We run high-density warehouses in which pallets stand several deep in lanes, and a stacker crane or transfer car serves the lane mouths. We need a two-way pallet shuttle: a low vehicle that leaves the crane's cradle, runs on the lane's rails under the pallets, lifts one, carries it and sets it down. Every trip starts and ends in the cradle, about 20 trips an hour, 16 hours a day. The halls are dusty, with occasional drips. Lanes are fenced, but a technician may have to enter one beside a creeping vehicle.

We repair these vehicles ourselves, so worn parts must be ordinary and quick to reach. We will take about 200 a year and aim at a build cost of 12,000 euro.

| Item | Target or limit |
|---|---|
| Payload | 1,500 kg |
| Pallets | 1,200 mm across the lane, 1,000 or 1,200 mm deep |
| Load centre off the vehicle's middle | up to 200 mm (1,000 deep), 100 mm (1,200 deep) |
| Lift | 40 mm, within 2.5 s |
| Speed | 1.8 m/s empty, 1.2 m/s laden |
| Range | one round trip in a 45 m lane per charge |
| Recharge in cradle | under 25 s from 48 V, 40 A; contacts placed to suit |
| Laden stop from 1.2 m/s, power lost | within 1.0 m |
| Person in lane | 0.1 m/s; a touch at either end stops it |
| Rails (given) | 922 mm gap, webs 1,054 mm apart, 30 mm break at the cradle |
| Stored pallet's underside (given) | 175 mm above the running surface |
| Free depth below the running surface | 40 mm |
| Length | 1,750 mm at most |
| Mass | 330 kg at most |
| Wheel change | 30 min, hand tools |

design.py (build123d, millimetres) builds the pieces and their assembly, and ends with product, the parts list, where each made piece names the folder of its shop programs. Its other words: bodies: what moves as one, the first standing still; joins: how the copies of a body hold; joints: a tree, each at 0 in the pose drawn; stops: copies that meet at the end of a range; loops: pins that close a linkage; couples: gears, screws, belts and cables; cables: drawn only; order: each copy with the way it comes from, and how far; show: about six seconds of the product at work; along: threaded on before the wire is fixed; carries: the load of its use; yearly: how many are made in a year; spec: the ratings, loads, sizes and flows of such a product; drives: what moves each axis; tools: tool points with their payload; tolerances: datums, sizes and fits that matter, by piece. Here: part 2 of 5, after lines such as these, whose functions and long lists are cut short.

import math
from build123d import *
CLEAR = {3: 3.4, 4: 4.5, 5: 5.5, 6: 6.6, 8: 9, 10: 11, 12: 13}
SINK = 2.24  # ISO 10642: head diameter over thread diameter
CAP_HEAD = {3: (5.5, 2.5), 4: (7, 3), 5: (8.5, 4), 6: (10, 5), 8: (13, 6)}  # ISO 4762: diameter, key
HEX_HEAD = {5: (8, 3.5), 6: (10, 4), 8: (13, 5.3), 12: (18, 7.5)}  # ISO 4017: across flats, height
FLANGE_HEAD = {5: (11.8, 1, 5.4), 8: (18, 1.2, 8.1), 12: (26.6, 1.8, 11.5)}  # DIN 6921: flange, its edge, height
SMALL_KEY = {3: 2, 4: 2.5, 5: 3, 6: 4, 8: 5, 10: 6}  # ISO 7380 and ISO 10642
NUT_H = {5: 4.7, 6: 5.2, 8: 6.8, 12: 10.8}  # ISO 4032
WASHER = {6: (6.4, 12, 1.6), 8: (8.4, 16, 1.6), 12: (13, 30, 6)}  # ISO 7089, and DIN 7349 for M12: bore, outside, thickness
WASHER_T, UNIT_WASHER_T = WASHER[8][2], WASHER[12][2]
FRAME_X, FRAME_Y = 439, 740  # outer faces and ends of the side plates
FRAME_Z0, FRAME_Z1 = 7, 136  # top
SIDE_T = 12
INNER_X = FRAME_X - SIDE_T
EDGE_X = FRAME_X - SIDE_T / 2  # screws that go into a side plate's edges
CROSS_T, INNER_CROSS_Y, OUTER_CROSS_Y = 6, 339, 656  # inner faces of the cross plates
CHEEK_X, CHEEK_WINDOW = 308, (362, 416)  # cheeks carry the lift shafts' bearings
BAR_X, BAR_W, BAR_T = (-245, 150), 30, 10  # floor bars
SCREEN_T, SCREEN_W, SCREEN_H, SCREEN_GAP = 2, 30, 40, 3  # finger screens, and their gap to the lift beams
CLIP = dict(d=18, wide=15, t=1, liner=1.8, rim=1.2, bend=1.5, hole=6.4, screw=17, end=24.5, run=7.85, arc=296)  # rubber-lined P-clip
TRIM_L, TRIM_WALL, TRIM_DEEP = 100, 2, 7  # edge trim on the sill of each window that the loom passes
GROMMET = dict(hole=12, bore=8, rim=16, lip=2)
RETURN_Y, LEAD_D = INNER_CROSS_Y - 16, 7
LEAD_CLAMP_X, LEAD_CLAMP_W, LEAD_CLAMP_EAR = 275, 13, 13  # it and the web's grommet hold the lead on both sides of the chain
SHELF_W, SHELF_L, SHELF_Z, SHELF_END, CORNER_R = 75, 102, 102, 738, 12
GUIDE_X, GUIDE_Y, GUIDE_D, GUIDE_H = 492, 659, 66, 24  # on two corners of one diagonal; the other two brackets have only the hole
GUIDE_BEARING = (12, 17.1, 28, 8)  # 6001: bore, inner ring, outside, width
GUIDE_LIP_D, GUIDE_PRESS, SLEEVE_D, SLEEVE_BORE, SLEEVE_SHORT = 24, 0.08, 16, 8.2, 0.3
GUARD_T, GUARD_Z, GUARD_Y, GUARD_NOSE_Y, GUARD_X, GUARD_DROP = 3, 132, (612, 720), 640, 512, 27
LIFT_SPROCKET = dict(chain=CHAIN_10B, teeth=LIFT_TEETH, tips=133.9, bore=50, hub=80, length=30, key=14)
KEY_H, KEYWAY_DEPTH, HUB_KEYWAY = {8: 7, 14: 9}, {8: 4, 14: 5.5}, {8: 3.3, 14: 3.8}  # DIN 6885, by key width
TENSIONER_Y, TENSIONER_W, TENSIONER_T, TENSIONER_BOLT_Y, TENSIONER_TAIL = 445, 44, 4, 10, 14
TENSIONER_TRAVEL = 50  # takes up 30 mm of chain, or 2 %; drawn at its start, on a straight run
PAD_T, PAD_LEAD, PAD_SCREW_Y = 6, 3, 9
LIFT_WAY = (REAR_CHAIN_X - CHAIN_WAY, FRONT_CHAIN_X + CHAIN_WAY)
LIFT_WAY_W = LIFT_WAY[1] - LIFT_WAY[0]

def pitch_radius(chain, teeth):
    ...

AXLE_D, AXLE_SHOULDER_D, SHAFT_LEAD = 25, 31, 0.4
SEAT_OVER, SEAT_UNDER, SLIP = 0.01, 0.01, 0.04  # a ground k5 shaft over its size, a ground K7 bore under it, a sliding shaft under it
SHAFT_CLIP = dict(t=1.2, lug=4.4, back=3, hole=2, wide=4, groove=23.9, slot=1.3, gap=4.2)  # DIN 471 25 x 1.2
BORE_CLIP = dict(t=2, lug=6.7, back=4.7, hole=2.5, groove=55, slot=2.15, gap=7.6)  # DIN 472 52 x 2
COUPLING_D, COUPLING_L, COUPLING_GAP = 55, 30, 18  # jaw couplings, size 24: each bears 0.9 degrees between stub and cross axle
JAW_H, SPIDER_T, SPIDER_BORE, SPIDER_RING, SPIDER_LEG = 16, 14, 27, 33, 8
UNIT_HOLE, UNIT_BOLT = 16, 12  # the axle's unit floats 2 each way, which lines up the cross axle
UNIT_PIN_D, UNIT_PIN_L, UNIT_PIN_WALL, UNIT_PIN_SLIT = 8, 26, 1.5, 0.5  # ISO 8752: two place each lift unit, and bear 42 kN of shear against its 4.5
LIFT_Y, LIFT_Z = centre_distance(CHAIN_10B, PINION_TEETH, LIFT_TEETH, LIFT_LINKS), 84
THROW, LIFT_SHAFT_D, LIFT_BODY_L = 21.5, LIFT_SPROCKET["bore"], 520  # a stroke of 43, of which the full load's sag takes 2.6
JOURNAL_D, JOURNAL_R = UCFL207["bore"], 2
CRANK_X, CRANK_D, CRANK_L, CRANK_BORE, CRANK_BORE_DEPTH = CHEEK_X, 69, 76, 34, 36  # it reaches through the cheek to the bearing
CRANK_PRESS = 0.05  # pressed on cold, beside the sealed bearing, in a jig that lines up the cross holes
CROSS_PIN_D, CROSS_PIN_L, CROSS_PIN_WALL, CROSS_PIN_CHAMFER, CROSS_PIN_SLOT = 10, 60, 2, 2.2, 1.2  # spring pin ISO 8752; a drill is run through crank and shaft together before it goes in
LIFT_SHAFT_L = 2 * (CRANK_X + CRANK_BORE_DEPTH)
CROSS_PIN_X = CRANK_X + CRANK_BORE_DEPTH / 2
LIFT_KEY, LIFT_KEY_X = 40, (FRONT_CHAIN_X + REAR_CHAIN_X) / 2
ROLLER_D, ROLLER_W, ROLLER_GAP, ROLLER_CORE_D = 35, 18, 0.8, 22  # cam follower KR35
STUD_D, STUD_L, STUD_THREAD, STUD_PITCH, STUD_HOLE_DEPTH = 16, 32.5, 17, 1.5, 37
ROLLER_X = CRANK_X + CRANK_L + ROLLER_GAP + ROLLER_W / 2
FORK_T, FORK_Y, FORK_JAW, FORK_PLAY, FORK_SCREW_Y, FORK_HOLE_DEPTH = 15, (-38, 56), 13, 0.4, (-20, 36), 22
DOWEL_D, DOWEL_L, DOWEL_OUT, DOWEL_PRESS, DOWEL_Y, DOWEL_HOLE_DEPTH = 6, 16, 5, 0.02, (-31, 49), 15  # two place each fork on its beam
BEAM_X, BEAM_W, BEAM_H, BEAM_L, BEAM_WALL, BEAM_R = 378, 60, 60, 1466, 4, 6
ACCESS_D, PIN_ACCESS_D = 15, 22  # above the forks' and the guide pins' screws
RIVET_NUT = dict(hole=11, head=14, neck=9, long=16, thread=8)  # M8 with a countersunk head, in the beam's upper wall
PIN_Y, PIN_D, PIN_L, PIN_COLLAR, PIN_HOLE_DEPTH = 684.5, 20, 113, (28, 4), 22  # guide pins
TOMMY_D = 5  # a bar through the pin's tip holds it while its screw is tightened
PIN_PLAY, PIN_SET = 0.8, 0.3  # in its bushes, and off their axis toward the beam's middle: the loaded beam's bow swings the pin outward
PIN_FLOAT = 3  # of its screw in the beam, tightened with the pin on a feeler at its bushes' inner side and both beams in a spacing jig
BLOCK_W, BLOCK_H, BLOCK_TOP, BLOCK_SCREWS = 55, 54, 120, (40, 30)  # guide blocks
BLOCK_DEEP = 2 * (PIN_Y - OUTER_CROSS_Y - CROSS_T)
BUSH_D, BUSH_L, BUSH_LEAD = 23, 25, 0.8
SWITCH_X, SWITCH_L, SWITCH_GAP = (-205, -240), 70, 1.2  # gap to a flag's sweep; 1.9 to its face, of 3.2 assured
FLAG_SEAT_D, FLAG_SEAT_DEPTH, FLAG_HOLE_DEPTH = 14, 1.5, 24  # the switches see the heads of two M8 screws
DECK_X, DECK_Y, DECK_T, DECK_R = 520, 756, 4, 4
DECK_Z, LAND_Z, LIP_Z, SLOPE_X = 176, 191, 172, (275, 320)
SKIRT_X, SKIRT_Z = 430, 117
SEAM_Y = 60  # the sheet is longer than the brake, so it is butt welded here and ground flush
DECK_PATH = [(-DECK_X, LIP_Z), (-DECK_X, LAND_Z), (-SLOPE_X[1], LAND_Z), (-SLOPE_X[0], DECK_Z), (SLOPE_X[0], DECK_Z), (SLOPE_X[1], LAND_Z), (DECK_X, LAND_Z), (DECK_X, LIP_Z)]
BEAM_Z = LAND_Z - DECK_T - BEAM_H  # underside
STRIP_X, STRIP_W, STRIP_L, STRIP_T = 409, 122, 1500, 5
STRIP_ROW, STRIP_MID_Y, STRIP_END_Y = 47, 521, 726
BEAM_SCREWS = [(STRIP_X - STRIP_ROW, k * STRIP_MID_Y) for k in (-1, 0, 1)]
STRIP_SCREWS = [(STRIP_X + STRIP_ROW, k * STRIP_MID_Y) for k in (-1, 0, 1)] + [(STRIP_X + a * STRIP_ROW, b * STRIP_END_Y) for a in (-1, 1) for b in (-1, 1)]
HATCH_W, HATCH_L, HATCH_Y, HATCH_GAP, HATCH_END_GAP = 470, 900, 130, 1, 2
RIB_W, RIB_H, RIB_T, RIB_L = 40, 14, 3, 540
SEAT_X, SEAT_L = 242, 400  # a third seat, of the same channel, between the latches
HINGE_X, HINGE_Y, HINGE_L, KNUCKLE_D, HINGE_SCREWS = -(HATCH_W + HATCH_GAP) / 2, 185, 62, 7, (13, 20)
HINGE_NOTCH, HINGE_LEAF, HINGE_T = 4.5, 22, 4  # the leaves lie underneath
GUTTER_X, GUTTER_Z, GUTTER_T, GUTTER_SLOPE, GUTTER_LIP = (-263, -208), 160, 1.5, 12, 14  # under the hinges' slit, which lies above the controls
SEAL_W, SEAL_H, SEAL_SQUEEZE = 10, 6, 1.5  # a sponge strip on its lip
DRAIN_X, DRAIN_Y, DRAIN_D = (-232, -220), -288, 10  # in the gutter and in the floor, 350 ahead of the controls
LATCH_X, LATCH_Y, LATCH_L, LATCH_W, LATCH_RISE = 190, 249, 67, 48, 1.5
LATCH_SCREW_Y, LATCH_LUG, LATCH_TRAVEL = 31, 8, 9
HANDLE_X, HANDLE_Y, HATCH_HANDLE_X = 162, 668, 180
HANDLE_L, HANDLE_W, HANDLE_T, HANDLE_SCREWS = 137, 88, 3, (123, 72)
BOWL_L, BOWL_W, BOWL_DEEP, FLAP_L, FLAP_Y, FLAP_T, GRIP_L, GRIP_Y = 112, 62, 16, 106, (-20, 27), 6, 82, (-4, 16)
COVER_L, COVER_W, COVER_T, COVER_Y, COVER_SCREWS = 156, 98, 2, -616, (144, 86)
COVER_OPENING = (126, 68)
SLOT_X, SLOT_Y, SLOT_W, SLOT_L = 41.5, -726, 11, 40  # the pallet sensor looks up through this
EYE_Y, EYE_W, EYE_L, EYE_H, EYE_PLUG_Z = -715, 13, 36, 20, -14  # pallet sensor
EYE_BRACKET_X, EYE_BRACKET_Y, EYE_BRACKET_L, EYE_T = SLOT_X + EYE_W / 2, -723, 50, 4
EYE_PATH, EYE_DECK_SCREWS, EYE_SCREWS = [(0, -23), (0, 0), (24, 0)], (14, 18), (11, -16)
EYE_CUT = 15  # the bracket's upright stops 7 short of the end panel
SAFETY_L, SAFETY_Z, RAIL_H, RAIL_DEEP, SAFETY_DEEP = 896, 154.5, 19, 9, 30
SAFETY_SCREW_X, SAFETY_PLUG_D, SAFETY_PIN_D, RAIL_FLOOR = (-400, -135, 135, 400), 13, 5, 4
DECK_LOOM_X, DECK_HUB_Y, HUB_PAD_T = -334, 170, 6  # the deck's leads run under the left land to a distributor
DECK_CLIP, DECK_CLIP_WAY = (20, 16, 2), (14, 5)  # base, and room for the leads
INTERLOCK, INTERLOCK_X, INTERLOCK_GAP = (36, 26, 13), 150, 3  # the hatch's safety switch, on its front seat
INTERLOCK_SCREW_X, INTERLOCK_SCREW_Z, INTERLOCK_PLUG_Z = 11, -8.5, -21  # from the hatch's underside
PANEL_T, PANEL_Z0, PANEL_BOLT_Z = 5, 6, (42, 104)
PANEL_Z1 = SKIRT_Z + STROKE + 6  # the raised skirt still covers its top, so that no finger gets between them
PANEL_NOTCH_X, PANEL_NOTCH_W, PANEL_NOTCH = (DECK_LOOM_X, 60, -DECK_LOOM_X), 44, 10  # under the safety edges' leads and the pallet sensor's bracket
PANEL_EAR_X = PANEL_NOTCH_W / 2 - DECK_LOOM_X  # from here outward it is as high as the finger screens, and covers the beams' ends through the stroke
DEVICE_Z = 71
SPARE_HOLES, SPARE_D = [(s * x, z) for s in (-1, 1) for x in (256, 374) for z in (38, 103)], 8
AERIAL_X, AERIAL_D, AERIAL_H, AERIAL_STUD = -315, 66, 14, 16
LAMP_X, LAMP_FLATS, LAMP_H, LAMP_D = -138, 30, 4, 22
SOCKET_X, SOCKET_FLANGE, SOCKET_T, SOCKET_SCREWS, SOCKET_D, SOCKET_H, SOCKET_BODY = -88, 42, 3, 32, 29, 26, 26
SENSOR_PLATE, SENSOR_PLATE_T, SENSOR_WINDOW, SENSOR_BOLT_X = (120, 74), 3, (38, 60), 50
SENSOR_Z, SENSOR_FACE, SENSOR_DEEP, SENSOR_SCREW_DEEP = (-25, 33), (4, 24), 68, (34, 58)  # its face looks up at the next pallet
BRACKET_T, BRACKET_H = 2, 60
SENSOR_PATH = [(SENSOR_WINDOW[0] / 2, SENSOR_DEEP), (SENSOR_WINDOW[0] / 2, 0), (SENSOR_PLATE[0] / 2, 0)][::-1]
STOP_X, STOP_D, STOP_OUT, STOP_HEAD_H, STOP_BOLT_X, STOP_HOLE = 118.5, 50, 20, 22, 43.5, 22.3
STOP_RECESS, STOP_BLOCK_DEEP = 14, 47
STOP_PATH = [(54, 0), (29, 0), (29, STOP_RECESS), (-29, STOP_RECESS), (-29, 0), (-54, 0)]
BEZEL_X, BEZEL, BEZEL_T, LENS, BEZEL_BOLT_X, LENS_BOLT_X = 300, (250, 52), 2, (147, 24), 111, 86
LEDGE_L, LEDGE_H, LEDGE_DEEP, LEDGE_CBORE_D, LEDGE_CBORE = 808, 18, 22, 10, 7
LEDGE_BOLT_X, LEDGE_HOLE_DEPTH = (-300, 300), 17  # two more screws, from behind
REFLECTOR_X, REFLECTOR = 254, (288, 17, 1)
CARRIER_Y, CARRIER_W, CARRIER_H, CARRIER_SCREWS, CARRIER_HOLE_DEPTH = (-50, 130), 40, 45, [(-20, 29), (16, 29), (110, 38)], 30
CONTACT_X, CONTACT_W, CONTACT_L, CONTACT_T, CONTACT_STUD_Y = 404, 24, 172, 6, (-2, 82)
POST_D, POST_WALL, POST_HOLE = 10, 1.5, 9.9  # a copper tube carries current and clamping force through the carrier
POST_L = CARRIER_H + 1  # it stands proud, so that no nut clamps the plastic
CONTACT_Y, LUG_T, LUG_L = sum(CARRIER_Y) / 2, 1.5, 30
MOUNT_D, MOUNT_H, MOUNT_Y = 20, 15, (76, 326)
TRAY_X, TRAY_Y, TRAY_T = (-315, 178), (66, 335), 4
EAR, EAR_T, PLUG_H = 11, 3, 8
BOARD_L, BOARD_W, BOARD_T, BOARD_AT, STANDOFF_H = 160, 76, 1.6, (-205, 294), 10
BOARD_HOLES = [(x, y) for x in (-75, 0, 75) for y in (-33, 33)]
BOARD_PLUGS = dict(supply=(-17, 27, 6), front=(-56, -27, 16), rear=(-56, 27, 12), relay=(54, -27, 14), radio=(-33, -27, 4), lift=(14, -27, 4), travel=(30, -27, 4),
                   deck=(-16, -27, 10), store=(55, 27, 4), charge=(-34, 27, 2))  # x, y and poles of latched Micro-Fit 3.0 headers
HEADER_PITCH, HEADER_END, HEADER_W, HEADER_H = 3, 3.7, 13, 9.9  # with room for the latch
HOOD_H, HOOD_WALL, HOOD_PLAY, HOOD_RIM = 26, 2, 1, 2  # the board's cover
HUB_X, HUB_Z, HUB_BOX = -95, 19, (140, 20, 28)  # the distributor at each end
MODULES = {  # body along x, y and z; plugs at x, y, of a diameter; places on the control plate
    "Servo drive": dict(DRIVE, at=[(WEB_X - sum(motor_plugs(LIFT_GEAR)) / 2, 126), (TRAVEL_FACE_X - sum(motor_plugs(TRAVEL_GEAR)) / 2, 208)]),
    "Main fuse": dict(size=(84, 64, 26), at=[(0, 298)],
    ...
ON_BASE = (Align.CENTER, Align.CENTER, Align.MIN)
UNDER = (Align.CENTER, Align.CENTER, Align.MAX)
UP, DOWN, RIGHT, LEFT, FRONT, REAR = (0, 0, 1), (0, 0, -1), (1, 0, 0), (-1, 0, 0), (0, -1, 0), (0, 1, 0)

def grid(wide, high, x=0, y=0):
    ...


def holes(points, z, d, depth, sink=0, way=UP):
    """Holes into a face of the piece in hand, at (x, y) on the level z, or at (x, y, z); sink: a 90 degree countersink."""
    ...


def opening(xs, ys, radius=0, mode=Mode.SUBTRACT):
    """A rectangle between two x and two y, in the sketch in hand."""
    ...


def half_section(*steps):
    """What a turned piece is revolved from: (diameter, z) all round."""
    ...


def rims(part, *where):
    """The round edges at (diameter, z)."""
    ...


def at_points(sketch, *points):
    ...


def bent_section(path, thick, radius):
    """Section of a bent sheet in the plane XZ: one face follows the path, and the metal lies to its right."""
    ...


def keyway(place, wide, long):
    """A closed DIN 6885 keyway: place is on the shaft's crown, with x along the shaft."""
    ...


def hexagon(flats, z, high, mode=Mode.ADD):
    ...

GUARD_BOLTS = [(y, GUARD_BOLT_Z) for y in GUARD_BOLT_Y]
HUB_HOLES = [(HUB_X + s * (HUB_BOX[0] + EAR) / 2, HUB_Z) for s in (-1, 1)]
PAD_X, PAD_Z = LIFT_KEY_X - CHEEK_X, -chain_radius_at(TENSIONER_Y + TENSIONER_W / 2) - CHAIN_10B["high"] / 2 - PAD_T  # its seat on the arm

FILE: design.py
PAD_SECTION = [(s * y, z) for s in (1, -1) for y, z in ((TENSIONER_W / 2, 0), (TENSIONER_W / 2, PAD_T - PAD_LEAD), (TENSIONER_W / 2 - PAD_LEAD, PAD_T))[::s]]
PAD_SCREWS = [(0, -PAD_SCREW_Y), (0, PAD_SCREW_Y)]
PAD_TAPS = [(PAD_X, y) for _, y in PAD_SCREWS]
TENSIONER_PATH = [(0, TENSIONER_TAIL), (0, PAD_Z - TENSIONER_T), (LIFT_WAY[0] - CHEEK_X, PAD_Z - TENSIONER_T)]


def make_tensioner_arm():
    """x = 0 lies on the cheek, and z = 0 on its bolts."""
    with BuildPart() as arm:
        extrude(bent_section(TENSIONER_PATH, TENSIONER_T, TENSIONER_T), TENSIONER_W / 2, both=True)
        with BuildSketch(Plane.YZ):
            with Locations(*[(s * TENSIONER_BOLT_Y, -TENSIONER_TRAVEL / 2) for s in (-1, 1)]):
                SlotCenterToCenter(TENSIONER_TRAVEL, CLEAR[8], rotation=90)
        extrude(amount=-TENSIONER_T, mode=Mode.SUBTRACT)
        holes(PAD_TAPS, PAD_Z, 4, TENSIONER_T)
    return arm.part


def make_tensioner_pad():
    """Its screws lie between the two chains' lines."""
    with BuildPart() as pad:
        with BuildSketch(Plane.YZ):
            Polygon(*PAD_SECTION, align=None)
        extrude(amount=LIFT_WAY_W / 2, both=True)
        holes(PAD_SCREWS, PAD_T, CLEAR[4], PAD_T, SINK * 4)
    return pad.part


# ================================================================ guide wheels
GUIDE_Z, GUIDE_SEAT = SHELF_Z + WASHER_T, 2 * GUIDE_BEARING[3]
SLEEVE_L = GUARD_Z - GUARD_T - GUIDE_Z


def make_guide_wheel():
    """Its lip rests on the two bearings, and the guard keeps it from creeping up."""
    bore, seat, high = GUIDE_BEARING[2] - GUIDE_PRESS, GUIDE_SEAT, GUIDE_H
    with BuildPart() as wheel:
        revolve(half_section((bore, 0), (GUIDE_D, 0), (GUIDE_D, high), (GUIDE_LIP_D, high), (GUIDE_LIP_D, seat), (bore, seat)), Axis.Z)
        chamfer(rims(wheel, (GUIDE_D, 0), (GUIDE_D, high)), 1)
        chamfer(rims(wheel, (bore, 0)), 0.5)
    return wheel.part


def make_guide_sleeve():
    """Seat of a guide wheel's bearings; it ends just short of the last ring, so that the screw clamps the rings."""
    seat = GUIDE_BEARING[0] + SEAT_OVER
    with BuildPart() as sleeve:
        revolve(half_section((SLEEVE_BORE, SLEEVE_SHORT), (seat, SLEEVE_SHORT), (seat, GUIDE_SEAT), (SLEEVE_D, GUIDE_SEAT), (SLEEVE_D, SLEEVE_L), (SLEEVE_BORE, SLEEVE_L)), Axis.Z)
        chamfer(rims(sleeve, (seat, SLEEVE_SHORT)), 0.5)
    return sleeve.part


GUARD_RELIEF = 3 * GUARD_T  # both flanges stop so far short of the corner between them


def make_wheel_guard():
    """Holds the top of a guide wheel's screw; x from the side plate, z = 0 on top."""
    wide, (y0, y1), bend = GUARD_X - FRAME_X, GUARD_Y, 2 * GUARD_T
    angle = bent_section([(0, -GUARD_DROP), (0, 0), (bend + 1, 0)], GUARD_T, GUARD_T)
    with BuildPart() as guard:
        with BuildSketch():
            Polygon((bend, y0), (bend + GUARD_RELIEF, y0), (wide, GUARD_NOSE_Y), (wide, y1 - bend), (bend, y1 - bend), align=None)
        extrude(amount=-GUARD_T)
        extrude(Pos(0, y0, 0) * angle, y1 - y0 - bend - GUARD_RELIEF, dir=REAR)
        extrude(Pos(bend + GUARD_RELIEF, y1, 0) * Rot(0, 0, -90) * angle, wide - bend - GUARD_RELIEF, dir=RIGHT)
        holes([(GUIDE_X - FRAME_X, GUIDE_Y)], 0, CLEAR[8], GUARD_T)
        holes([(GUARD_T, y, z - GUARD_Z) for y, z in GUARD_BOLTS], 0, CLEAR[6], GUARD_T, way=RIGHT)
    return guard.part


# ================================================================ lift
SEAT_CONE_X = CRANK_X - 1
LIFT_SHAFT_END = [(CRANK_BORE + CRANK_PRESS, LIFT_SHAFT_L / 2), (CRANK_BORE + CRANK_PRESS, CRANK_X), (JOURNAL_D - SLIP, SEAT_CONE_X),
                  (JOURNAL_D - SLIP, LIFT_BODY_L / 2), (LIFT_SHAFT_D - SLIP, LIFT_BODY_L / 2)]  # (diameter, x): crank seat, journal, body


def make_lift_shaft():
    steps = [(side * x, d / 2) for side in (1, -1) for d, x in LIFT_SHAFT_END[::side]]
    with BuildPart() as shaft:
        with BuildSketch() as section:
            Polygon((LIFT_SHAFT_L / 2, 0), *steps, (-LIFT_SHAFT_L / 2, 0), align=None)
            fillet(at_points(section, steps[3], steps[-4]), JOURNAL_R)
            chamfer(at_points(section, steps[0], steps[4], steps[-5], steps[-1]), 1)
        revolve(axis=Axis.X)
        keyway(Pos(LIFT_KEY_X, 0, LIFT_SHAFT_D / 2), LIFT_SPROCKET["key"], LIFT_KEY)
        holes([(-CROSS_PIN_X, 0), (CROSS_PIN_X, 0)], JOURNAL_D / 2, CROSS_PIN_D, JOURNAL_D)
        for x, side in zip(SWITCH_X, (-1, 1)):
            holes([(x, side * LIFT_SHAFT_D / 2)], 0, FLAG_SEAT_D, FLAG_SEAT_DEPTH, way=(0, side, 0))
            holes([(x, side * LIFT_SHAFT_D / 2)], 0, 8, FLAG_HOLE_DEPTH, way=(0, side, 0))
    return shaft.part


def make_crank():
    """A cup, pressed on the shaft's end and timed by a cross pin; the follower's stud stands at +x."""
    with BuildPart() as crank:
        revolve(half_section((CRANK_BORE, 0), (CRANK_D, 0), (CRANK_D, CRANK_L), (0, CRANK_L), (0, CRANK_BORE_DEPTH), (CRANK_BORE, CRANK_BORE_DEPTH)), Axis.Z)
        chamfer(rims(crank, (CRANK_BORE, 0), (CRANK_D, 0), (CRANK_D, CRANK_L)), 1)
        holes([(THROW, 0)], CRANK_L, STUD_D, STUD_HOLE_DEPTH)  # reamed for the stud's shank, then M16 x 1.5
        holes([(CRANK_D / 2, 0)], CRANK_BORE_DEPTH / 2, CROSS_PIN_D, CRANK_D, way=RIGHT)
    return crank.part


FORK_TOP = BEAM_Z - (LIFT_Z - THROW)
FORK_SLOT, FORK_SLOT_END = ROLLER_D + FORK_PLAY, THROW + 4


def fork_outline(stock=0):
    """The origin is on the follower's axis at bottom dead centre; the closed end is at +x. Stock is left on top and in the slot."""
    with BuildSketch() as outline:
        opening(FORK_Y, (ROLLER_D / 2 - FORK_SLOT - FORK_JAW, FORK_TOP + stock), mode=Mode.ADD)
        fillet(outline.vertices().group_by(Axis.Y)[0].sort_by(Axis.X)[-1], 25)
        with Locations((FORK_Y[0], -FORK_PLAY / 2)):
            SlotCenterToCenter(2 * (FORK_SLOT_END - FORK_Y[0]), FORK_SLOT - 2 * stock, mode=Mode.SUBTRACT)
    return outline.sketch


def make_fork():
    with BuildPart() as fork:
        extrude(fork_outline(), FORK_T)
        holes([(y, FORK_TOP) for y in FORK_SCREW_Y], FORK_T / 2, 8, FORK_HOLE_DEPTH, way=REAR)
        holes([(y, FORK_TOP) for y in DOWEL_Y], FORK_T / 2, DOWEL_D - DOWEL_PRESS, DOWEL_HOLE_DEPTH, way=REAR)
    return fork.part


FORK_SCREWS, FORK_DOWELS = ([(ROLLER_X - BEAM_X, end * (LIFT_Y + y)) for end in (-1, 1) for y in ys] for ys in (FORK_SCREW_Y, DOWEL_Y))
DOWEL_HOLE = DOWEL_D + 0.2
PIN_SCREWS = [(0, end * (PIN_Y - PIN_SET)) for end in (-1, 1)]
BEAM_NUTS = [(x - BEAM_X, y) for x, y in BEAM_SCREWS]
TIP_HOLES = [(STRIP_X - STRIP_ROW - BEAM_X, end * STRIP_END_Y) for end in (-1, 1)]  # room for two strip screws' tips

def make_lift_beam():
    with BuildPart() as beam:
        with BuildSketch(Plane.XZ):
            opening((-BEAM_W / 2, BEAM_W / 2), (0, BEAM_H), BEAM_R, Mode.ADD)
            opening((BEAM_WALL - BEAM_W / 2, BEAM_W / 2 - BEAM_WALL), (BEAM_WALL, BEAM_H - BEAM_WALL), BEAM_R - BEAM_WALL)
        extrude(amount=BEAM_L / 2, both=True)
        holes(BEAM_NUTS, BEAM_H, RIVET_NUT["hole"], BEAM_WALL, RIVET_NUT["head"])
        holes(TIP_HOLES, BEAM_H, CLEAR[8], BEAM_WALL)
        holes(FORK_SCREWS, BEAM_H, ACCESS_D, BEAM_WALL)
        holes(PIN_SCREWS, BEAM_H, PIN_ACCESS_D, BEAM_WALL)
        holes(FORK_DOWELS, BEAM_WALL, DOWEL_HOLE, BEAM_WALL)
        holes(FORK_SCREWS, BEAM_WALL, CLEAR[8], BEAM_WALL)
        holes(PIN_SCREWS, BEAM_WALL, 8 + PIN_FLOAT, BEAM_WALL)
    return beam.part


def make_guide_pin():
    d = PIN_D - PIN_PLAY
    with BuildPart() as pin:
        revolve(half_section((0, -PIN_L), (d, -PIN_L), (d, -PIN_COLLAR[1]), (PIN_COLLAR[0], -PIN_COLLAR[1]), (PIN_COLLAR[0], 0), (0, 0)), Axis.Z)
        chamfer(rims(pin, (d, -PIN_L)), 2)
        chamfer(rims(pin, (PIN_COLLAR[0], 0)), 0.5)
        holes([(0, 0)], 0, 8, PIN_HOLE_DEPTH)
        holes([(d / 2, 0)], TOMMY_D - PIN_L, TOMMY_D, d, way=RIGHT)
    return pin.part


def make_guide_block():
    with BuildPart() as block:
        Box(BLOCK_W, BLOCK_DEEP, BLOCK_H)
        Hole(BUSH_D / 2)
        chamfer(block.edges().filter_by(GeomType.CIRCLE), BUSH_LEAD)
        holes([(x, -BLOCK_DEEP / 2, z) for x, z in grid(*BLOCK_SCREWS)], 0, CLEAR[6], BLOCK_DEEP, way=FRONT)
    return block.part


# ================================================================ deck
END_HANDLES = [(s * HANDLE_X, end * HANDLE_Y) for end in (-1, 1) for s in (-1, 1)]
HINGE_YS, LATCH_YS = (HATCH_Y - HINGE_Y, HATCH_Y + HINGE_Y), (HATCH_Y - LATCH_Y, HATCH_Y + LATCH_Y)
HANDLE_HOLES = [p for x, y in END_HANDLES for p in grid(*HANDLE_SCREWS, x, y)]
COVER_HOLES = grid(*COVER_SCREWS, 0, COVER_Y)
FIXED_LEAF_SCREWS = [(HINGE_X - HINGE_SCREWS[0], y + s * HINGE_SCREWS[1]) for y in HINGE_YS for s in (-1, 1)]
EYE_DECK_HOLES = [(end * (EYE_BRACKET_X + EYE_DECK_SCREWS[0]), end * (EYE_BRACKET_Y + s * EYE_DECK_SCREWS[1])) for end in (1, -1) for s in (-1, 1)]
LAND_TAPS = [(s * x, s * y) for s in (1, -1) for x, y in STRIP_SCREWS]
LAND_HOLES = [(s * x, s * y) for s in (1, -1) for x, y in BEAM_SCREWS]
FRONT_SHEET_Y, REAR_SHEET_Y = (DECK_T - DECK_Y, SEAM_Y), (SEAM_Y, DECK_Y - DECK_T)


def within(points, ys):
    return [p for p in points if ys[0] < p[1] < ys[1]]


def deck_sheet(ys):
    with BuildPart() as sheet:
        extrude(Pos(0, ys[0], 0) * bent_section(DECK_PATH, DECK_T, DECK_R), ys[1] - ys[0], dir=REAR)
        with BuildSketch(Plane.XY.offset(DECK_Z)):
            with Locations((0, HATCH_Y)):
                RectangleRounded(HATCH_W + 2 * HATCH_GAP, HATCH_L + 2 * HATCH_END_GAP, 5)
            with Locations(*[(HINGE_X, y) for y in HINGE_YS]):
                Rectangle(2 * HINGE_NOTCH, HINGE_L + 2)
            with Locations(*END_HANDLES):
                RectangleRounded(BOWL_L + 1, BOWL_W + 1, 3)
            with Locations((SLOT_X, SLOT_Y), (-SLOT_X, -SLOT_Y)):
                Rectangle(SLOT_W, SLOT_L)
            with Locations((0, COVER_Y)):
                RectangleRounded(*COVER_OPENING, 6)
        extrude(amount=-DECK_T, mode=Mode.SUBTRACT)
        holes(within(HANDLE_HOLES, ys), DECK_Z, 4, DECK_T)
        holes(within(FIXED_LEAF_SCREWS + EYE_DECK_HOLES, ys), DECK_Z, CLEAR[4], DECK_T, SINK * 4)
        holes(within(LAND_TAPS, ys), LAND_Z, 4, DECK_T)
        holes(within(LAND_HOLES, ys), LAND_Z, CLEAR[8], DECK_T)
        if within(COVER_HOLES, ys):
            holes(COVER_HOLES, DECK_Z, 3, DECK_T)
    return sheet.part


def make_front_deck_sheet():
    return deck_sheet(FRONT_SHEET_Y)


def make_rear_deck_sheet():
    return deck_sheet(REAR_SHEET_Y)


SAFETY_SCREWS = [(x, SAFETY_Z) for x in SAFETY_SCREW_X]


def make_deck_skirt():
    """z = 0 is its inner face; the rail covers the outlet hole that isn't used."""
    with BuildPart() as skirt:
        with BuildSketch() as outline:
            Polygon((-SKIRT_X, SKIRT_Z), (SKIRT_X, SKIRT_Z), *DECK_PATH[::-1], align=None)
            fillet(at_points(outline, DECK_PATH[1], DECK_PATH[2], DECK_PATH[5], DECK_PATH[6]), DECK_R + DECK_T)
            fillet(at_points(outline, DECK_PATH[3], DECK_PATH[4]), DECK_R)
        extrude(amount=DECK_T)
        holes(SAFETY_SCREWS, 0, CLEAR[4], DECK_T, SINK * 4, DOWN)
        holes([(DECK_LOOM_X, SAFETY_Z), (-DECK_LOOM_X, SAFETY_Z)], DECK_T, SAFETY_PLUG_D + 1, DECK_T)
    return skirt.part


INTERLOCK_HOLES = [(INTERLOCK_X + s * INTERLOCK_SCREW_X, -RIB_W / 2, -INTERLOCK_SCREW_Z) for s in (-1, 1)]


def channel(long, taps=()):
    with BuildPart() as rib:
        with BuildSketch(Plane.YZ):
            opening((-RIB_W / 2, RIB_W / 2), (0, RIB_H), mode=Mode.ADD)
            opening((RIB_T - RIB_W / 2, RIB_W / 2 - RIB_T), (RIB_T, RIB_H))
        extrude(amount=long / 2, both=True)
        if taps:
            holes(taps, 0, 3, RIB_T, way=FRONT)
    return rib.part


def make_deck_rib():
    return channel(RIB_L, INTERLOCK_HOLES)


def make_hatch_seat():
    return channel(SEAT_L)


GUTTER_L, GUTTER_LIP_Z = HATCH_L - RIB_W, DECK_Z - DECK_T - SEAL_H + SEAL_SQUEEZE
GUTTER_PATH = [(GUTTER_X[0], DECK_Z - DECK_T), (GUTTER_X[0], GUTTER_Z), (GUTTER_X[1] - GUTTER_SLOPE, GUTTER_Z), (GUTTER_X[1], GUTTER_LIP_Z), (GUTTER_X[1] + GUTTER_LIP, GUTTER_LIP_Z)]


def make_hatch_gutter():
    """The hatch's two ribs close its ends."""
    with BuildPart() as gutter:
        extrude(bent_section(GUTTER_PATH, GUTTER_T, GUTTER_T), GUTTER_L / 2, both=True)
        holes([(DRAIN_X[0], DRAIN_Y - HATCH_Y)], GUTTER_Z, DRAIN_D, GUTTER_T)
    return gutter.part


HUB_EARS, HUB_PAD = [(x - HUB_X, 0) for x, _ in HUB_HOLES], (HUB_BOX[0] + 2 * EAR, HUB_BOX[1], HUB_PAD_T)


def make_distributor_pad():
    with BuildPart() as pad:
        Box(*HUB_PAD, align=ON_BASE)
        holes(HUB_EARS, HUB_PAD_T, 4, HUB_PAD_T)
    return pad.part


def make_load_strip():
    with BuildPart() as strip:
        with BuildSketch():
            with Locations((STRIP_X, 0)):
                RectangleRounded(STRIP_W, STRIP_L, 5)
        extrude(amount=STRIP_T)
        holes(STRIP_SCREWS, STRIP_T, CLEAR[4], STRIP_T, SINK * 4)
        holes(BEAM_SCREWS, STRIP_T, CLEAR[8], STRIP_T, SINK * 8)
    return strip.part


MOVING_LEAF_SCREWS = [(2 * HINGE_X - x, y) for x, y in FIXED_LEAF_SCREWS]
LATCH_SCREWS = [(LATCH_X, y + s * LATCH_SCREW_Y) for y in LATCH_YS for s in (-1, 1)]
HATCH_HANDLE_HOLES = grid(*HANDLE_SCREWS[::-1], HATCH_HANDLE_X, HATCH_Y)


def make_hatch():
    with BuildPart() as hatch:
        with BuildSketch():
            with Locations((0, HATCH_Y)):
                RectangleRounded(HATCH_W, HATCH_L, 4)
            with Locations(*[(HINGE_X, y) for y in HINGE_YS]):
                Rectangle(2 * HINGE_NOTCH, HINGE_L + 2, mode=Mode.SUBTRACT)
            with Locations(*[(LATCH_X, y) for y in LATCH_YS]):
                RectangleRounded(LATCH_L + 0.6, LATCH_W + 0.6, 2, mode=Mode.SUBTRACT)
            with Locations((HATCH_HANDLE_X, HATCH_Y)):
                RectangleRounded(BOWL_W + 1, BOWL_L + 1, 3, mode=Mode.SUBTRACT)
        extrude(amount=DECK_T)
        holes(MOVING_LEAF_SCREWS + LATCH_SCREWS, DECK_T, CLEAR[4], DECK_T, SINK * 4)
        holes(HATCH_HANDLE_HOLES, DECK_T, 4, DECK_T)
    return hatch.part


def make_service_cover():
    with BuildPart() as cover:
        with BuildSketch():
            RectangleRounded(COVER_L, COVER_W, 2)
        extrude(amount=COVER_T)
        holes(grid(*COVER_SCREWS), COVER_T, CLEAR[3], COVER_T, SINK * 3)
    return cover.part


def make_pallet_sensor_bracket():
    with BuildPart() as bracket:
        extrude(bent_section(EYE_PATH, EYE_T, EYE_T), EYE_BRACKET_L / 2, both=True)
        with Locations((0, -EYE_BRACKET_L / 2, 0)):
            Box(4 * EYE_T, 2 * EYE_CUT, -EYE_PATH[0][1], align=UNDER, mode=Mode.SUBTRACT)
        holes([(EYE_DECK_SCREWS[0], s * EYE_DECK_SCREWS[1]) for s in (-1, 1)], 0, 4, EYE_T)
        holes([(EYE_T, EYE_Y - EYE_BRACKET_Y + s * EYE_SCREWS[0], EYE_SCREWS[1]) for s in (-1, 1)], 0, CLEAR[3], EYE_T, way=RIGHT)
    return bracket.part


# ================================================================ end panels
PANEL_BOLTS = [(s * EDGE_X, z) for s in (-1, 1) for z in PANEL_BOLT_Z]
LEDGE_Z = PANEL_Z0 + LEDGE_H / 2
LEDGE_BOLTS = [(x, LEDGE_Z) for x in LEDGE_BOLT_X]


def pair(x, half):
    return [(x - half, DEVICE_Z), (x + half, DEVICE_Z)]


def make_end_panel():
    with BuildPart() as panel:
        with BuildSketch():
            opening((-FRAME_X - 2, FRAME_X + 2), (PANEL_Z0, PANEL_Z1), 2, Mode.ADD)
            for side in (-1, 1):
                opening((side * PANEL_EAR_X, side * (FRAME_X + 2)), (FRAME_Z1, FRAME_Z1 + SCREEN_H), 2, Mode.ADD)
            with Locations(*[(x, PANEL_Z1) for x in PANEL_NOTCH_X]):
                RectangleRounded(PANEL_NOTCH_W, 2 * PANEL_NOTCH, 5, mode=Mode.SUBTRACT)
            with Locations((0, DEVICE_Z)):
                Rectangle(*SENSOR_WINDOW, mode=Mode.SUBTRACT)
            with Locations((BEZEL_X, DEVICE_Z)):
                Rectangle(LENS[0] + 1, LENS[1] + 1, mode=Mode.SUBTRACT)
            for x, d in ((AERIAL_X, AERIAL_STUD + 0.4), (LAMP_X, LAMP_D + 0.4), (SOCKET_X, SOCKET_BODY + 0.4), (STOP_X, STOP_D + 2)):
                with Locations((x, DEVICE_Z)):
                    Circle(d / 2, mode=Mode.SUBTRACT)
        extrude(amount=PANEL_T)
        holes(SPARE_HOLES, PANEL_T, SPARE_D, PANEL_T)
        holes(PANEL_BOLTS, PANEL_T, CLEAR[8], PANEL_T)
        holes(pair(0, SENSOR_BOLT_X) + pair(STOP_X, STOP_BOLT_X) + LEDGE_BOLTS, PANEL_T, CLEAR[6], PANEL_T)
        holes(pair(BEZEL_X, LENS_BOLT_X), PANEL_T, CLEAR[5], PANEL_T)
        holes(pair(BEZEL_X, BEZEL_BOLT_X) + [(0, LEDGE_Z)], PANEL_T, 5, PANEL_T)
        holes(grid(SOCKET_SCREWS, SOCKET_SCREWS, SOCKET_X, DEVICE_Z), PANEL_T, 3, PANEL_T)
    return panel.part


def make_ledge():
    with BuildPart() as ledge:
        Box(LEDGE_L, LEDGE_H, LEDGE_DEEP, align=ON_BASE)
        with Locations((0, 0, LEDGE_DEEP)):
            CounterBoreHole(CLEAR[5] / 2, LEDGE_CBORE_D / 2, LEDGE_CBORE)
        holes([(x, 0) for x in LEDGE_BOLT_X], 0, 6, LEDGE_HOLE_DEPTH, way=DOWN)
    return ledge.part


def make_reflector():
    with BuildPart() as strip:
        Box(*REFLECTOR, align=ON_BASE)
    return strip.part


def make_sensor_plate():
    with BuildPart() as plate:
        with BuildSketch():
            RectangleRounded(*SENSOR_PLATE, 4)
            Rectangle(*SENSOR_WINDOW, mode=Mode.SUBTRACT)
        extrude(amount=SENSOR_PLATE_T)
        holes([(-SENSOR_BOLT_X, 0), (SENSOR_BOLT_X, 0)], SENSOR_PLATE_T, CLEAR[6], SENSOR_PLATE_T)
    return plate.part


def make_sensor_bracket():
    """One of two angles behind the panel; z runs inward."""
    with BuildPart() as bracket:
        extrude(bent_section(SENSOR_PATH, BRACKET_T, BRACKET_T), BRACKET_H / 2, both=True)
        holes([(SENSOR_BOLT_X, 0)], BRACKET_T, CLEAR[6], BRACKET_T)
        holes([(SENSOR_WINDOW[0] / 2 + BRACKET_T, 0, z) for z in SENSOR_SCREW_DEEP], 0, CLEAR[4], BRACKET_T, way=RIGHT)
    return bracket.part


def make_stop_bracket():
    """Sets the stop button back, so that it stays behind the buffers; z runs inward."""
    with BuildPart() as bracket:
        extrude(bent_section(STOP_PATH, BRACKET_T, BRACKET_T), BRACKET_H / 2, both=True)
        holes([(-STOP_BOLT_X, 0), (STOP_BOLT_X, 0)], BRACKET_T, CLEAR[6], BRACKET_T)
        holes([(0, 0)], STOP_RECESS + BRACKET_T, STOP_HOLE, BRACKET_T)
    return bracket.part


def make_bezel():
    with BuildPart() as bezel:
        with BuildSketch():
            RectangleRounded(*BEZEL, 5)
            Rectangle(*LENS, mode=Mode.SUBTRACT)
        extrude(amount=BEZEL_T)
        holes([(s * x, 0) for s in (-1, 1) for x in (BEZEL_BOLT_X, LENS_BOLT_X)], BEZEL_T, CLEAR[5], BEZEL_T)
    return bezel.part


# ================================================================ charging contacts and controls
def make_contact_carrier():
    """Insulating block; x = 0 is its face on the side plate, z = 0 its underside."""
    with BuildPart() as carrier:
        with Locations((-CARRIER_W / 2, CONTACT_Y)):
            Box(CARRIER_W, CARRIER_Y[1] - CARRIER_Y[0], CARRIER_H, align=ON_BASE)
        holes([(0, y, z - FRAME_Z0) for y, z in CARRIER_SCREWS], 0, 8, CARRIER_HOLE_DEPTH, way=RIGHT)
        holes([(CONTACT_X - INNER_X, y) for y in CONTACT_STUD_Y], CARRIER_H, POST_HOLE, CARRIER_H)
    return carrier.part


def make_contact_post():
    with BuildPart() as post:
        Cylinder(POST_D / 2, POST_L, align=ON_BASE)
        Hole(POST_D / 2 - POST_WALL)
    return post.part


def make_contact_bar():
    with BuildPart() as bar:
        with BuildSketch():
            RectangleRounded(CONTACT_W, CONTACT_L, 6)
        extrude(amount=CONTACT_T)
        holes([(0, y - CONTACT_Y) for y in CONTACT_STUD_Y], CONTACT_T, CLEAR[6], CONTACT_T, SINK * 6)
    return bar.part


MODULE_SCREWS = [(x + s * (m["size"][0] + EAR) / 2, y) for m in MODULES.values() for x, y in m["at"] for s in (-1, 1)]
STANDOFFS = [(BOARD_AT[0] + x, BOARD_AT[1] + y) for x, y in BOARD_HOLES]
HOOD_L, HOOD_W = (size + 2 * (HOOD_PLAY + HOOD_WALL) for size in (BOARD_L, BOARD_W))
HOOD_EARS = [(s * (HOOD_L + EAR) / 2, 0) for s in (-1, 1)]
HOOD_SCREWS = [(BOARD_AT[0] + x, BOARD_AT[1]) for x, _ in HOOD_EARS]
MOUNTS = [(x, y) for x in BAR_X for y in MOUNT_Y]


def make_control_plate():
    with BuildPart() as plate:
        with BuildSketch():
            opening(TRAY_X, TRAY_Y, 6, Mode.ADD)
        extrude(amount=TRAY_T)
        holes(MOUNTS, TRAY_T, CLEAR[6], TRAY_T)
        holes(MODULE_SCREWS + HOOD_SCREWS, TRAY_T, 4, TRAY_T)
        holes(STANDOFFS, TRAY_T, 3, TRAY_T)
    return plate.part


def make_control_board():
    with BuildPart() as board:
        with BuildSketch():
            Rectangle(BOARD_L, BOARD_W)
        extrude(amount=BOARD_T)
        holes(BOARD_HOLES, BOARD_T, 3.2, BOARD_T)
    return board.part


def make_board_cover():
    """Keeps drips, oil and dust off the varnished board; only the plugs pass through it, each inside a rim."""
    with BuildPart() as hood:
        with BuildSketch():
            RectangleRounded(HOOD_L + 2 * EAR, 20, 4)
        extrude(amount=EAR_T)
        with BuildSketch():
            RectangleRounded(HOOD_L, HOOD_W, HOOD_PLAY + HOOD_WALL)
        extrude(amount=HOOD_H)
        fillet(hood.edges().group_by(Axis.Z)[-1], 1.5)
        with BuildSketch():
            RectangleRounded(HOOD_L - 2 * HOOD_WALL, HOOD_W - 2 * HOOD_WALL, HOOD_PLAY)
        extrude(amount=HOOD_H - HOOD_WALL, mode=Mode.SUBTRACT)
        for rim, mode in ((HOOD_RIM, Mode.ADD), (0, Mode.SUBTRACT)):
            with BuildSketch(Plane.XY.offset(HOOD_H + HOOD_RIM)):
                for x, y, poles in BOARD_PLUGS.values():
                    with Locations((x, y)):
                        RectangleRounded(HEADER_PITCH * poles / 2 + HEADER_END + HOOD_PLAY + 2 * rim, HEADER_W + 2 * rim, HOOD_PLAY + rim)
            extrude(amount=-HOOD_RIM - HOOD_WALL, mode=mode)
        holes(HOOD_EARS, EAR_T, CLEAR[4], EAR_T)
    return hood.part


# ================================================================ bought: fasteners
def shank(d, long):
    return [(0, -long), (d - 1, -long), (d, 0.5 - long)]


def make_cap_screw(d, long):
    head, key = CAP_HEAD[d]
    with BuildPart() as screw:
        revolve(half_section(*shank(d, long), (d, 0), (head, 0), (head, 0.9 * d), (head - 0.2 * d, d), (0, d)), Axis.Z)
        hexagon(key, d, -0.55 * d, Mode.SUBTRACT)
    return screw.part


def make_sunk_screw(d, long):
    with BuildPart() as screw:
        revolve(half_section(*shank(d, long), (d, (d - SINK * d) / 2), (SINK * d, 0), (0, 0)), Axis.Z)
        hexagon(SMALL_KEY[d], 0, -0.42 * d, Mode.SUBTRACT)
    return screw.part


def make_button_screw(d, long):
    head = 1.9 * d if d < 6 else 1.75 * d
    with BuildPart() as screw:
        revolve(half_section(*shank(d, long), (d, 0), (head, 0), (head, 0.55 * d), (0, 0.55 * d)), Axis.Z)
        fillet(rims(screw, (head, 0.55 * d)), 0.45 * d)
        hexagon(SMALL_KEY[d], 0.55 * d, -0.35 * d, Mode.SUBTRACT)
    return screw.part


def make_hex_bolt(d, long):
    flats, high = HEX_HEAD[d]
    with BuildPart() as bolt:
        hexagon(flats, 0, high)
        revolve(half_section((flats, high), (1.2 * flats, high), (1.2 * flats, high - 0.06 * flats)), Axis.Z, mode=Mode.SUBTRACT)
        revolve(half_section(*shank(d, long), (d, 0), (0, 0)), Axis.Z)
    return bolt.part


def make_flange_bolt(d, long):
    flats, (flange, edge, high) = HEX_HEAD[d][0], FLANGE_HEAD[d]
    with BuildPart() as bolt:
        hexagon(flats, 0, high)
        revolve(half_section((flats, high), (1.2 * flats, high), (1.2 * flats, high - 0.06 * flats)), Axis.Z, mode=Mode.SUBTRACT)
        revolve(half_section(*shank(d, long), (d, 0), (flange, 0), (flange, edge), (d, 2 * edge), (0, 2 * edge)), Axis.Z)
    return bolt.part


def make_set_screw(d, long):
    with BuildPart() as screw:
        revolve(half_section(*shank(d, long), (d, 0), (0, 0)), Axis.Z)
        hexagon(d / 2, 0, -0.4 * d, Mode.SUBTRACT)
    return screw.part


def make_nut(d, flats=None, high=None):
    with BuildPart() as nut:
        hexagon(flats or HEX_HEAD[d][0], 0, high or NUT_H[d])
        Hole(d / 2)
    return nut.part


def make_washer(d):
    with BuildPart() as washer:
        Cylinder(WASHER[d][1] / 2, WASHER[d][2], align=ON_BASE)
        Hole(WASHER[d][0] / 2)
    return washer.part


def make_rivet_nut():
    """z = 0 is its head's face."""
    n = RIVET_NUT
    neck = n["thread"] - n["long"]
    with BuildPart() as nut:  # as set, without the collar that its neck folds to under the wall
        revolve(half_section((n["neck"], 0), (n["head"], 0), (n["hole"], (n["hole"] - n["head"]) / 2), (n["hole"], -n["long"]), (8, -n["long"]), (8, neck), (n["neck"], neck)), Axis.Z)
    return nut.part


def make_clip_band():
    """Its lower leg lies on z = 0; the loom runs along y, and the screw stands at +x."""
    c, t = CLIP, CLIP["t"]
    loop, bend, upper = c["d"] / 2 + c["liner"] + t / 2, c["bend"] + t / 2, 1.5 * t + 0.2
    fall = math.degrees(math.asin((loop + t / 2 - upper - bend) / (loop + bend)))
    foot = (loop + bend) * math.cos(math.radians(fall))
    with BuildPart() as band:
        with BuildLine(Plane.XZ) as path:
            Line((c["end"], t / 2), (0, t / 2))
            CenterArc((0, loop + t / 2), loop, -90, -270 - fall)
            CenterArc((foot, upper + bend), bend, 180 - fall, 90 + fall)
            Line((foot, upper), (c["end"], upper))
        with BuildSketch(Plane((c["end"], 0, t / 2), REAR, LEFT)):
            Rectangle(c["wide"], t)
        sweep(path=path.line)
        holes([(c["screw"], 0)], 3 * t, c["hole"], 3 * t)
        fillet(band.edges().filter_by(Axis.Z).group_by(Axis.X)[-1], 0.4 * c["wide"])
    return band.part


def make_clip_liner():
    c, t = CLIP, CLIP["t"]
    wide = c["wide"] / 2 + c["rim"]
    with BuildPart() as liner:
        with BuildSketch(Plane.YZ) as section:  # a channel that grips the band's edges
            opening((-wide, wide), (-0.8, t + c["liner"]), mode=Mode.ADD)
            opening((-c["wide"] / 2 - 0.05, c["wide"] / 2 + 0.05), (-0.05, t + 0.05))
            opening((2 - c["wide"] / 2, c["wide"] / 2 - 2), (-1, 0))
        extrude(amount=c["run"])
        revolve(section.sketch, Axis((0, 0, c["d"] / 2 + c["liner"] + t), REAR), c["arc"])
        split(bisect_by=Plane.XY)
    return liner.part


def make_edge_trim():
    """Along x; y = 0 is the plate's edge, and z runs through the plate."""
    with BuildPart() as trim:
        with BuildSketch(Plane.YZ):
            opening((-TRIM_DEEP, TRIM_WALL), (-TRIM_WALL, CROSS_T + TRIM_WALL), 1.5, Mode.ADD)
            opening((-TRIM_DEEP, 0), (0, CROSS_T))
        extrude(amount=TRIM_L)
    return trim.part


def make_grommet():
    """z = 0 and z = SIDE_T are the plate's faces."""
    g = GROMMET
    with BuildPart() as grommet:
        with Locations((0, 0, -g["lip"]), (0, 0, SIDE_T)):
            Cylinder(g["rim"] / 2, g["lip"], align=ON_BASE)
        fillet(grommet.edges().filter_by(GeomType.CIRCLE), 0.4 * g["lip"])
        Cylinder(g["hole"] / 2, SIDE_T, align=ON_BASE)
        Hole(g["bore"] / 2)
    return grommet.part


def make_lead_clamp():
    """z = 0 lies on the cross plate; the lead runs along x, and the screw stands at +y."""
    off, half = INNER_CROSS_Y - RETURN_Y, LEAD_CLAMP_W / 2
    with BuildPart() as clamp:
        with BuildSketch(Plane.YZ):
            opening((-half, half), (0, off), mode=Mode.ADD)
            opening((0, LEAD_CLAMP_EAR + half), (0, EAR_T), mode=Mode.ADD)
            with Locations((0, off)):
                Circle(half)
                Circle(LEAD_D / 2, mode=Mode.SUBTRACT)
        extrude(amount=half, both=True)
        holes([(0, LEAD_CLAMP_EAR)], EAR_T, CLEAR[4], EAR_T)
    return clamp.part


def make_deck_clip():
    """z = 0 sticks to the deck; the leads run along y."""
    wide, high = DECK_CLIP_WAY
    with BuildPart() as clip:
        Box(*DECK_CLIP, align=UNDER)
        with Locations((0, 0, -DECK_CLIP[2])):
            Box(wide + 3, DECK_CLIP[1] / 2, high + 1.5, align=UNDER)
            Box(wide, DECK_CLIP[1], high, align=UNDER, mode=Mode.SUBTRACT)
    return clip.part


def make_dowel(d, long):
    with BuildPart() as pin:
        Cylinder(d / 2, long, align=ON_BASE)
        chamfer(pin.edges().filter_by(GeomType.CIRCLE), d / 10)
    return pin.part


def make_spring_pin():
    """As it sits in its holes."""
    with BuildPart() as pin:
        Cylinder(UNIT_PIN_D / 2, UNIT_PIN_L, align=ON_BASE)
        chamfer(pin.edges().filter_by(GeomType.CIRCLE), UNIT_PIN_WALL / 2)
        Hole(UNIT_PIN_D / 2 - UNIT_PIN_WALL)
        Box(UNIT_PIN_SLIT, UNIT_PIN_D, UNIT_PIN_L, align=(Align.CENTER, Align.MIN, Align.MIN), mode=Mode.SUBTRACT)
    return pin.part

def make_cross_pin():
    """As it sits in its holes; its slot lies in the line of the load."""
    with BuildPart() as pin:
        with Locations((0, 0, -CROSS_PIN_L / 2)):
            Cylinder(CROSS_PIN_D / 2, CROSS_PIN_L)
            chamfer(pin.edges().filter_by(GeomType.CIRCLE), CROSS_PIN_CHAMFER, 0.5 * CROSS_PIN_WALL)
            Cylinder(CROSS_PIN_D / 2 - CROSS_PIN_WALL, CROSS_PIN_L, mode=Mode.SUBTRACT)
        with Locations((0, -CROSS_PIN_D / 2, -CROSS_PIN_L / 2)):
            Box(CROSS_PIN_SLOT, CROSS_PIN_D, CROSS_PIN_L, mode=Mode.SUBTRACT)
    return pin.part


def make_key(wide, long):
    with BuildPart() as key:
        with BuildSketch():
            SlotOverall(long, wide)
        extrude(amount=KEY_H[wide])
        chamfer(key.faces().sort_by(Axis.Z)[0].edges() + key.faces().sort_by(Axis.Z)[-1].edges(), 0.3)
    return key.part


def make_shaft_circlip():
    c, inner = SHAFT_CLIP, SHAFT_CLIP["groove"] / 2
    across = (c["gap"] + c["wide"]) / 2
    with BuildPart() as ring:
        with BuildSketch():
            with Locations((0, 0.2 * c["back"])):
                Circle(inner + 0.8 * c["back"])
            with Locations((-across, -0.6 * inner), (across, -0.6 * inner)):
                Rectangle(c["wide"], inner + c["lug"], align=(Align.CENTER, Align.MAX))
            Circle(inner + c["lug"], mode=Mode.INTERSECT)
            Circle(inner, mode=Mode.SUBTRACT)
            Rectangle(c["gap"], inner + 2 * c["lug"], align=(Align.CENTER, Align.MAX), mode=Mode.SUBTRACT)
            down = math.sqrt((inner + c["lug"] - c["hole"]) ** 2 - across**2)
            with Locations((-across, -down), (across, -down)):
                Circle(c["hole"] / 2, mode=Mode.SUBTRACT)
        extrude(amount=c["t"])
    return ring.part


def make_bore_circlip():
    c, outer = BORE_CLIP, BORE_CLIP["groove"] / 2
    across = c["gap"] / 2 + c["hole"]
    down = math.sqrt((outer - c["lug"] + c["hole"]) ** 2 - across**2)
    with BuildPart() as ring:
        with BuildSketch():
            Circle(outer)
            with Locations((0, -0.2 * c["back"])):
                Circle(outer - 0.8 * c["back"], mode=Mode.SUBTRACT)
            opening((-across - c["hole"], across + c["hole"]), (-outer, c["hole"] - down), mode=Mode.ADD)
            Circle(outer, mode=Mode.INTERSECT)
            Rectangle(c["gap"], 2 * outer, align=(Align.CENTER, Align.MAX), mode=Mode.SUBTRACT)
            with Locations((-across, -down), (across, -down)):
                Circle(c["hole"] / 2, mode=Mode.SUBTRACT)
        extrude(amount=c["t"])
    return ring.part


def make_standoff():
    with BuildPart() as standoff:
        hexagon(5.5, 0, STANDOFF_H)
        Cylinder(1.5, 6, align=UNDER)
        holes([(0, 0)], STANDOFF_H, 3, 7)
    return standoff.part


# ================================================================ bought: bearings, chains and gearmotors
def make_inner_ring(size):
    with BuildPart() as ring:
        Cylinder(size[1] / 2, size[3], align=ON_BASE)
        Hole(size[0] / 2)
        chamfer(rims(ring, (size[0], 0), (size[0], size[3])), 0.3)
    return ring.part


def make_outer_ring(size):
    """With balls, cage and seals, which lie a little deep."""
    _, inner, outer, wide = size
    land = outer - (outer - inner) / 2.4
    with BuildPart() as ring:
        revolve(half_section((inner + 0.1, 0.3), (land, 0.3), (land, 0), (outer, 0), (outer, wide), (land, wide), (land, wide - 0.3), (inner + 0.1, wide - 0.3)), Axis.Z)
    return ring.part


def make_unit_housing(unit, pins=()):
    """z = 0 is its back, and y points down."""
    with BuildPart() as housing:
        with BuildSketch():
            Circle(unit["wide"] / 2)
            with Locations((-unit["bolts"] / 2, 0), (unit["bolts"] / 2, 0)):
                Circle((unit["long"] - unit["bolts"]) / 2)
            make_hull()
        extrude(amount=unit["flange"])
        fillet(housing.edges().group_by(Axis.Z)[-1], 1.5)
        with Locations((0, 0, unit["flange"])):
            Cone(unit["wide"] / 2 - 2, 0.46 * unit["wide"], unit["high"] - unit["flange"], align=ON_BASE)
        with Locations(Pos(0, 0, (unit["flange"] + unit["high"]) / 2 + 1) * Rot(0, 0, -50) * Rot(0, 90, 0)):  # grease nipple
            Cylinder(3.5, unit["wide"] / 2 + 4, align=ON_BASE)
            Cylinder(2.2, unit["wide"] / 2 + 8, align=ON_BASE)
        with Locations((0, 0, unit["middle"])):
            Sphere(unit["seat"] / 2 + 0.05, mode=Mode.SUBTRACT)
        Box(unit["seat"] + 0.1, unit["outer"] + 0.6, unit["middle"], align=ON_BASE, mode=Mode.SUBTRACT)  # the insert goes in here, on edge
        Cylinder(0.43 * unit["wide"], 0.7 * unit["flange"], mode=Mode.SUBTRACT)
        holes([(-unit["bolts"] / 2, 0), (unit["bolts"] / 2, 0)], unit["flange"], UNIT_HOLE, unit["flange"])
        for x, rise in pins:
            holes([(x, -rise)], unit["flange"], UNIT_PIN_D, unit["flange"])
    return housing.part


def make_unit_outer_ring(unit):
    with BuildPart() as ring:
        Sphere(unit["seat"] / 2)
        Cylinder(unit["seat"], unit["outer"], mode=Mode.INTERSECT)
        Cylinder(unit["rim"] / 2 + 0.05, unit["outer"], mode=Mode.SUBTRACT)
        with Locations((0, 0, -unit["outer"] / 2), (0, 0, unit["outer"] / 2)):
            Cylinder(0.2 * unit["rim"] + 0.3 * unit["seat"], 2.4, mode=Mode.SUBTRACT)  # the seals lie a little deep
    return ring.part


def make_unit_inner_ring(unit):
    with BuildPart() as ring:
        Cylinder(unit["rim"] / 2, unit["ring"], align=ON_BASE)
        chamfer(ring.edges().filter_by(GeomType.CIRCLE), 0.6)
        Hole(unit["bore"] / 2)
        for turn in (-100, 20):  # its two grub screws
            side = Pos(0, 0, unit["ring"] - unit["end"]) * Rot(0, 0, turn) * Pos(unit["rim"] / 2, 0, 0) * Rot(0, 90, 0)
            with Locations(side):
                Cylinder(unit["grub"] / 2, 1.6, mode=Mode.SUBTRACT)
            with BuildSketch(Plane(side)):
                RegularPolygon(unit["grub"] / 4, 6, major_radius=False)
            extrude(amount=-3, mode=Mode.SUBTRACT)
    return ring.part


def spider_outline():
    with BuildSketch() as outline:
        Circle(SPIDER_RING / 2)
        with PolarLocations(COUPLING_D / 4, 8):
            Rectangle(COUPLING_D / 2 + 2, SPIDER_LEG)
    return outline.sketch


def make_coupling_hub():
    """z = 0 is the shaft's end; the keyway and the set screw lie at +x."""
    with BuildPart() as hub:
        with BuildSketch():
            with PolarLocations(0, 4):
                Polygon((1, 0), (COUPLING_D, 0), (COUPLING_D, COUPLING_D), (1, 1), align=None)
            Circle(COUPLING_D / 2, mode=Mode.INTERSECT)
            add(spider_outline(), mode=Mode.SUBTRACT)
        extrude(amount=JAW_H)
        Cylinder(COUPLING_D / 2, COUPLING_L, align=UNDER)
        Hole(AXLE_D / 2)
        chamfer(rims(hub, (AXLE_D, -COUPLING_L), (COUPLING_D, -COUPLING_L)), 1)
        Box(AXLE_D / 2 + HUB_KEYWAY[8], 8, COUPLING_L, align=(Align.MIN, Align.CENTER, Align.MAX), mode=Mode.SUBTRACT)
        holes([(COUPLING_D / 2, 0)], -COUPLING_L / 2, 6, COUPLING_D / 2, way=RIGHT)
    return hub.part


def make_coupling_spider():
    with BuildPart() as spider:
        with BuildSketch():
            add(spider_outline())
            Circle(COUPLING_D / 2, mode=Mode.INTERSECT)
            Circle(SPIDER_BORE / 2, mode=Mode.SUBTRACT)
        extrude(amount=SPIDER_T / 2, both=True)
        with PolarLocations((SPIDER_RING + COUPLING_D) / 4, 4):
            Cylinder(1.5, COUPLING_GAP)  # pips keep the hubs apart
    return spider.part


def make_bush():
    with BuildPart() as bush:
        Cylinder(BUSH_D / 2, BUSH_L, align=ON_BASE)
        chamfer(bush.edges().filter_by(GeomType.CIRCLE), 0.4)
        Hole(PIN_D / 2)
    return bush.part


def make_follower_stud():
    head = ROLLER_W + 2 * ROLLER_GAP
    with BuildPart() as stud:
        revolve(half_section(*shank(STUD_D, STUD_L), (STUD_D, 0), (ROLLER_CORE_D, 0), (ROLLER_CORE_D, head), (0, head)), Axis.Z)
        hexagon(8, head, -6, Mode.SUBTRACT)
    return stud.part


def make_follower_roller():
    with BuildPart() as roller:
        Cylinder(ROLLER_D / 2, ROLLER_W)
        chamfer(roller.edges().filter_by(GeomType.CIRCLE), 0.6)
        Hole(ROLLER_CORE_D / 2 + 0.03)
    return roller.part


def make_sprocket(size):
    """The teeth are centred on z = 0 and the hub points along +z; a tooth gap, the keyway and the set screw lie at +x."""
    chain, teeth, tips = size["chain"], size["teeth"], size["tips"]
    thick, p = chain["tooth"], pitch_radius(chain, teeth)
    seat, flank, t = 0.505 * chain["roller"], 0.12 * chain["roller"] * (teeth + 2), math.radians(70 - 45 / teeth)
    side, root = 0.13 * chain["pitch"], (tips - chain["pitch"]) / 2
    end = (p - seat * math.cos(t), seat * math.sin(t))  # where a roller's seat meets the flank
    fx, fy = p - (seat + flank) * math.cos(t), (seat + flank) * math.sin(t)  # the flank's centre
    far = math.hypot(fx, fy)
    r = min(tips / 2 + 0.3, far + 0.98 * flank)
    turn = math.atan2(fy, fx) - math.acos((far**2 + r**2 - flank**2) / (2 * far * r))
    tip = (r * math.cos(turn), r * math.sin(turn))
    a = (math.atan2(end[1] - fy, end[0] - fx) + math.atan2(tip[1] - fy, tip[0] - fx)) / 2
    mid = (fx + flank * math.cos(a), fy + flank * math.sin(a))
    with BuildPart() as sprocket:
        revolve(half_section((size["bore"], -thick / 2), (2 * root, -thick / 2), (tips, side - thick / 2), (tips, thick / 2 - side), (2 * root, thick / 2),
                             (size["hub"], thick / 2), (size["hub"], size["length"] - thick / 2), (size["bore"], size["length"] - thick / 2)), Axis.Z)
        with BuildSketch(mode=Mode.PRIVATE) as gap:
            with BuildLine():
                ThreePointArc(end, (p - seat, 0), (end[0], -end[1]))
                ThreePointArc((end[0], -end[1]), (mid[0], -mid[1]), (tip[0], -tip[1]))
                Polyline((tip[0], -tip[1]), (r + 1, -tip[1]), (r + 1, tip[1]), tip)
                ThreePointArc(tip, mid, end)
            make_face()
        with BuildSketch(Plane.XY.offset(-thick / 2)):
            with PolarLocations(0, teeth):
                add(gap.sketch)
        extrude(amount=thick, mode=Mode.SUBTRACT)
        Box(size["bore"] / 2 + HUB_KEYWAY[size["key"]], size["key"], 3 * size["length"], align=(Align.MIN, Align.CENTER, Align.CENTER), mode=Mode.SUBTRACT)
        holes([(size["hub"] / 2, 0)], size["length"] / 2, 6, size["hub"] / 2, way=RIGHT)
    return sprocket.part
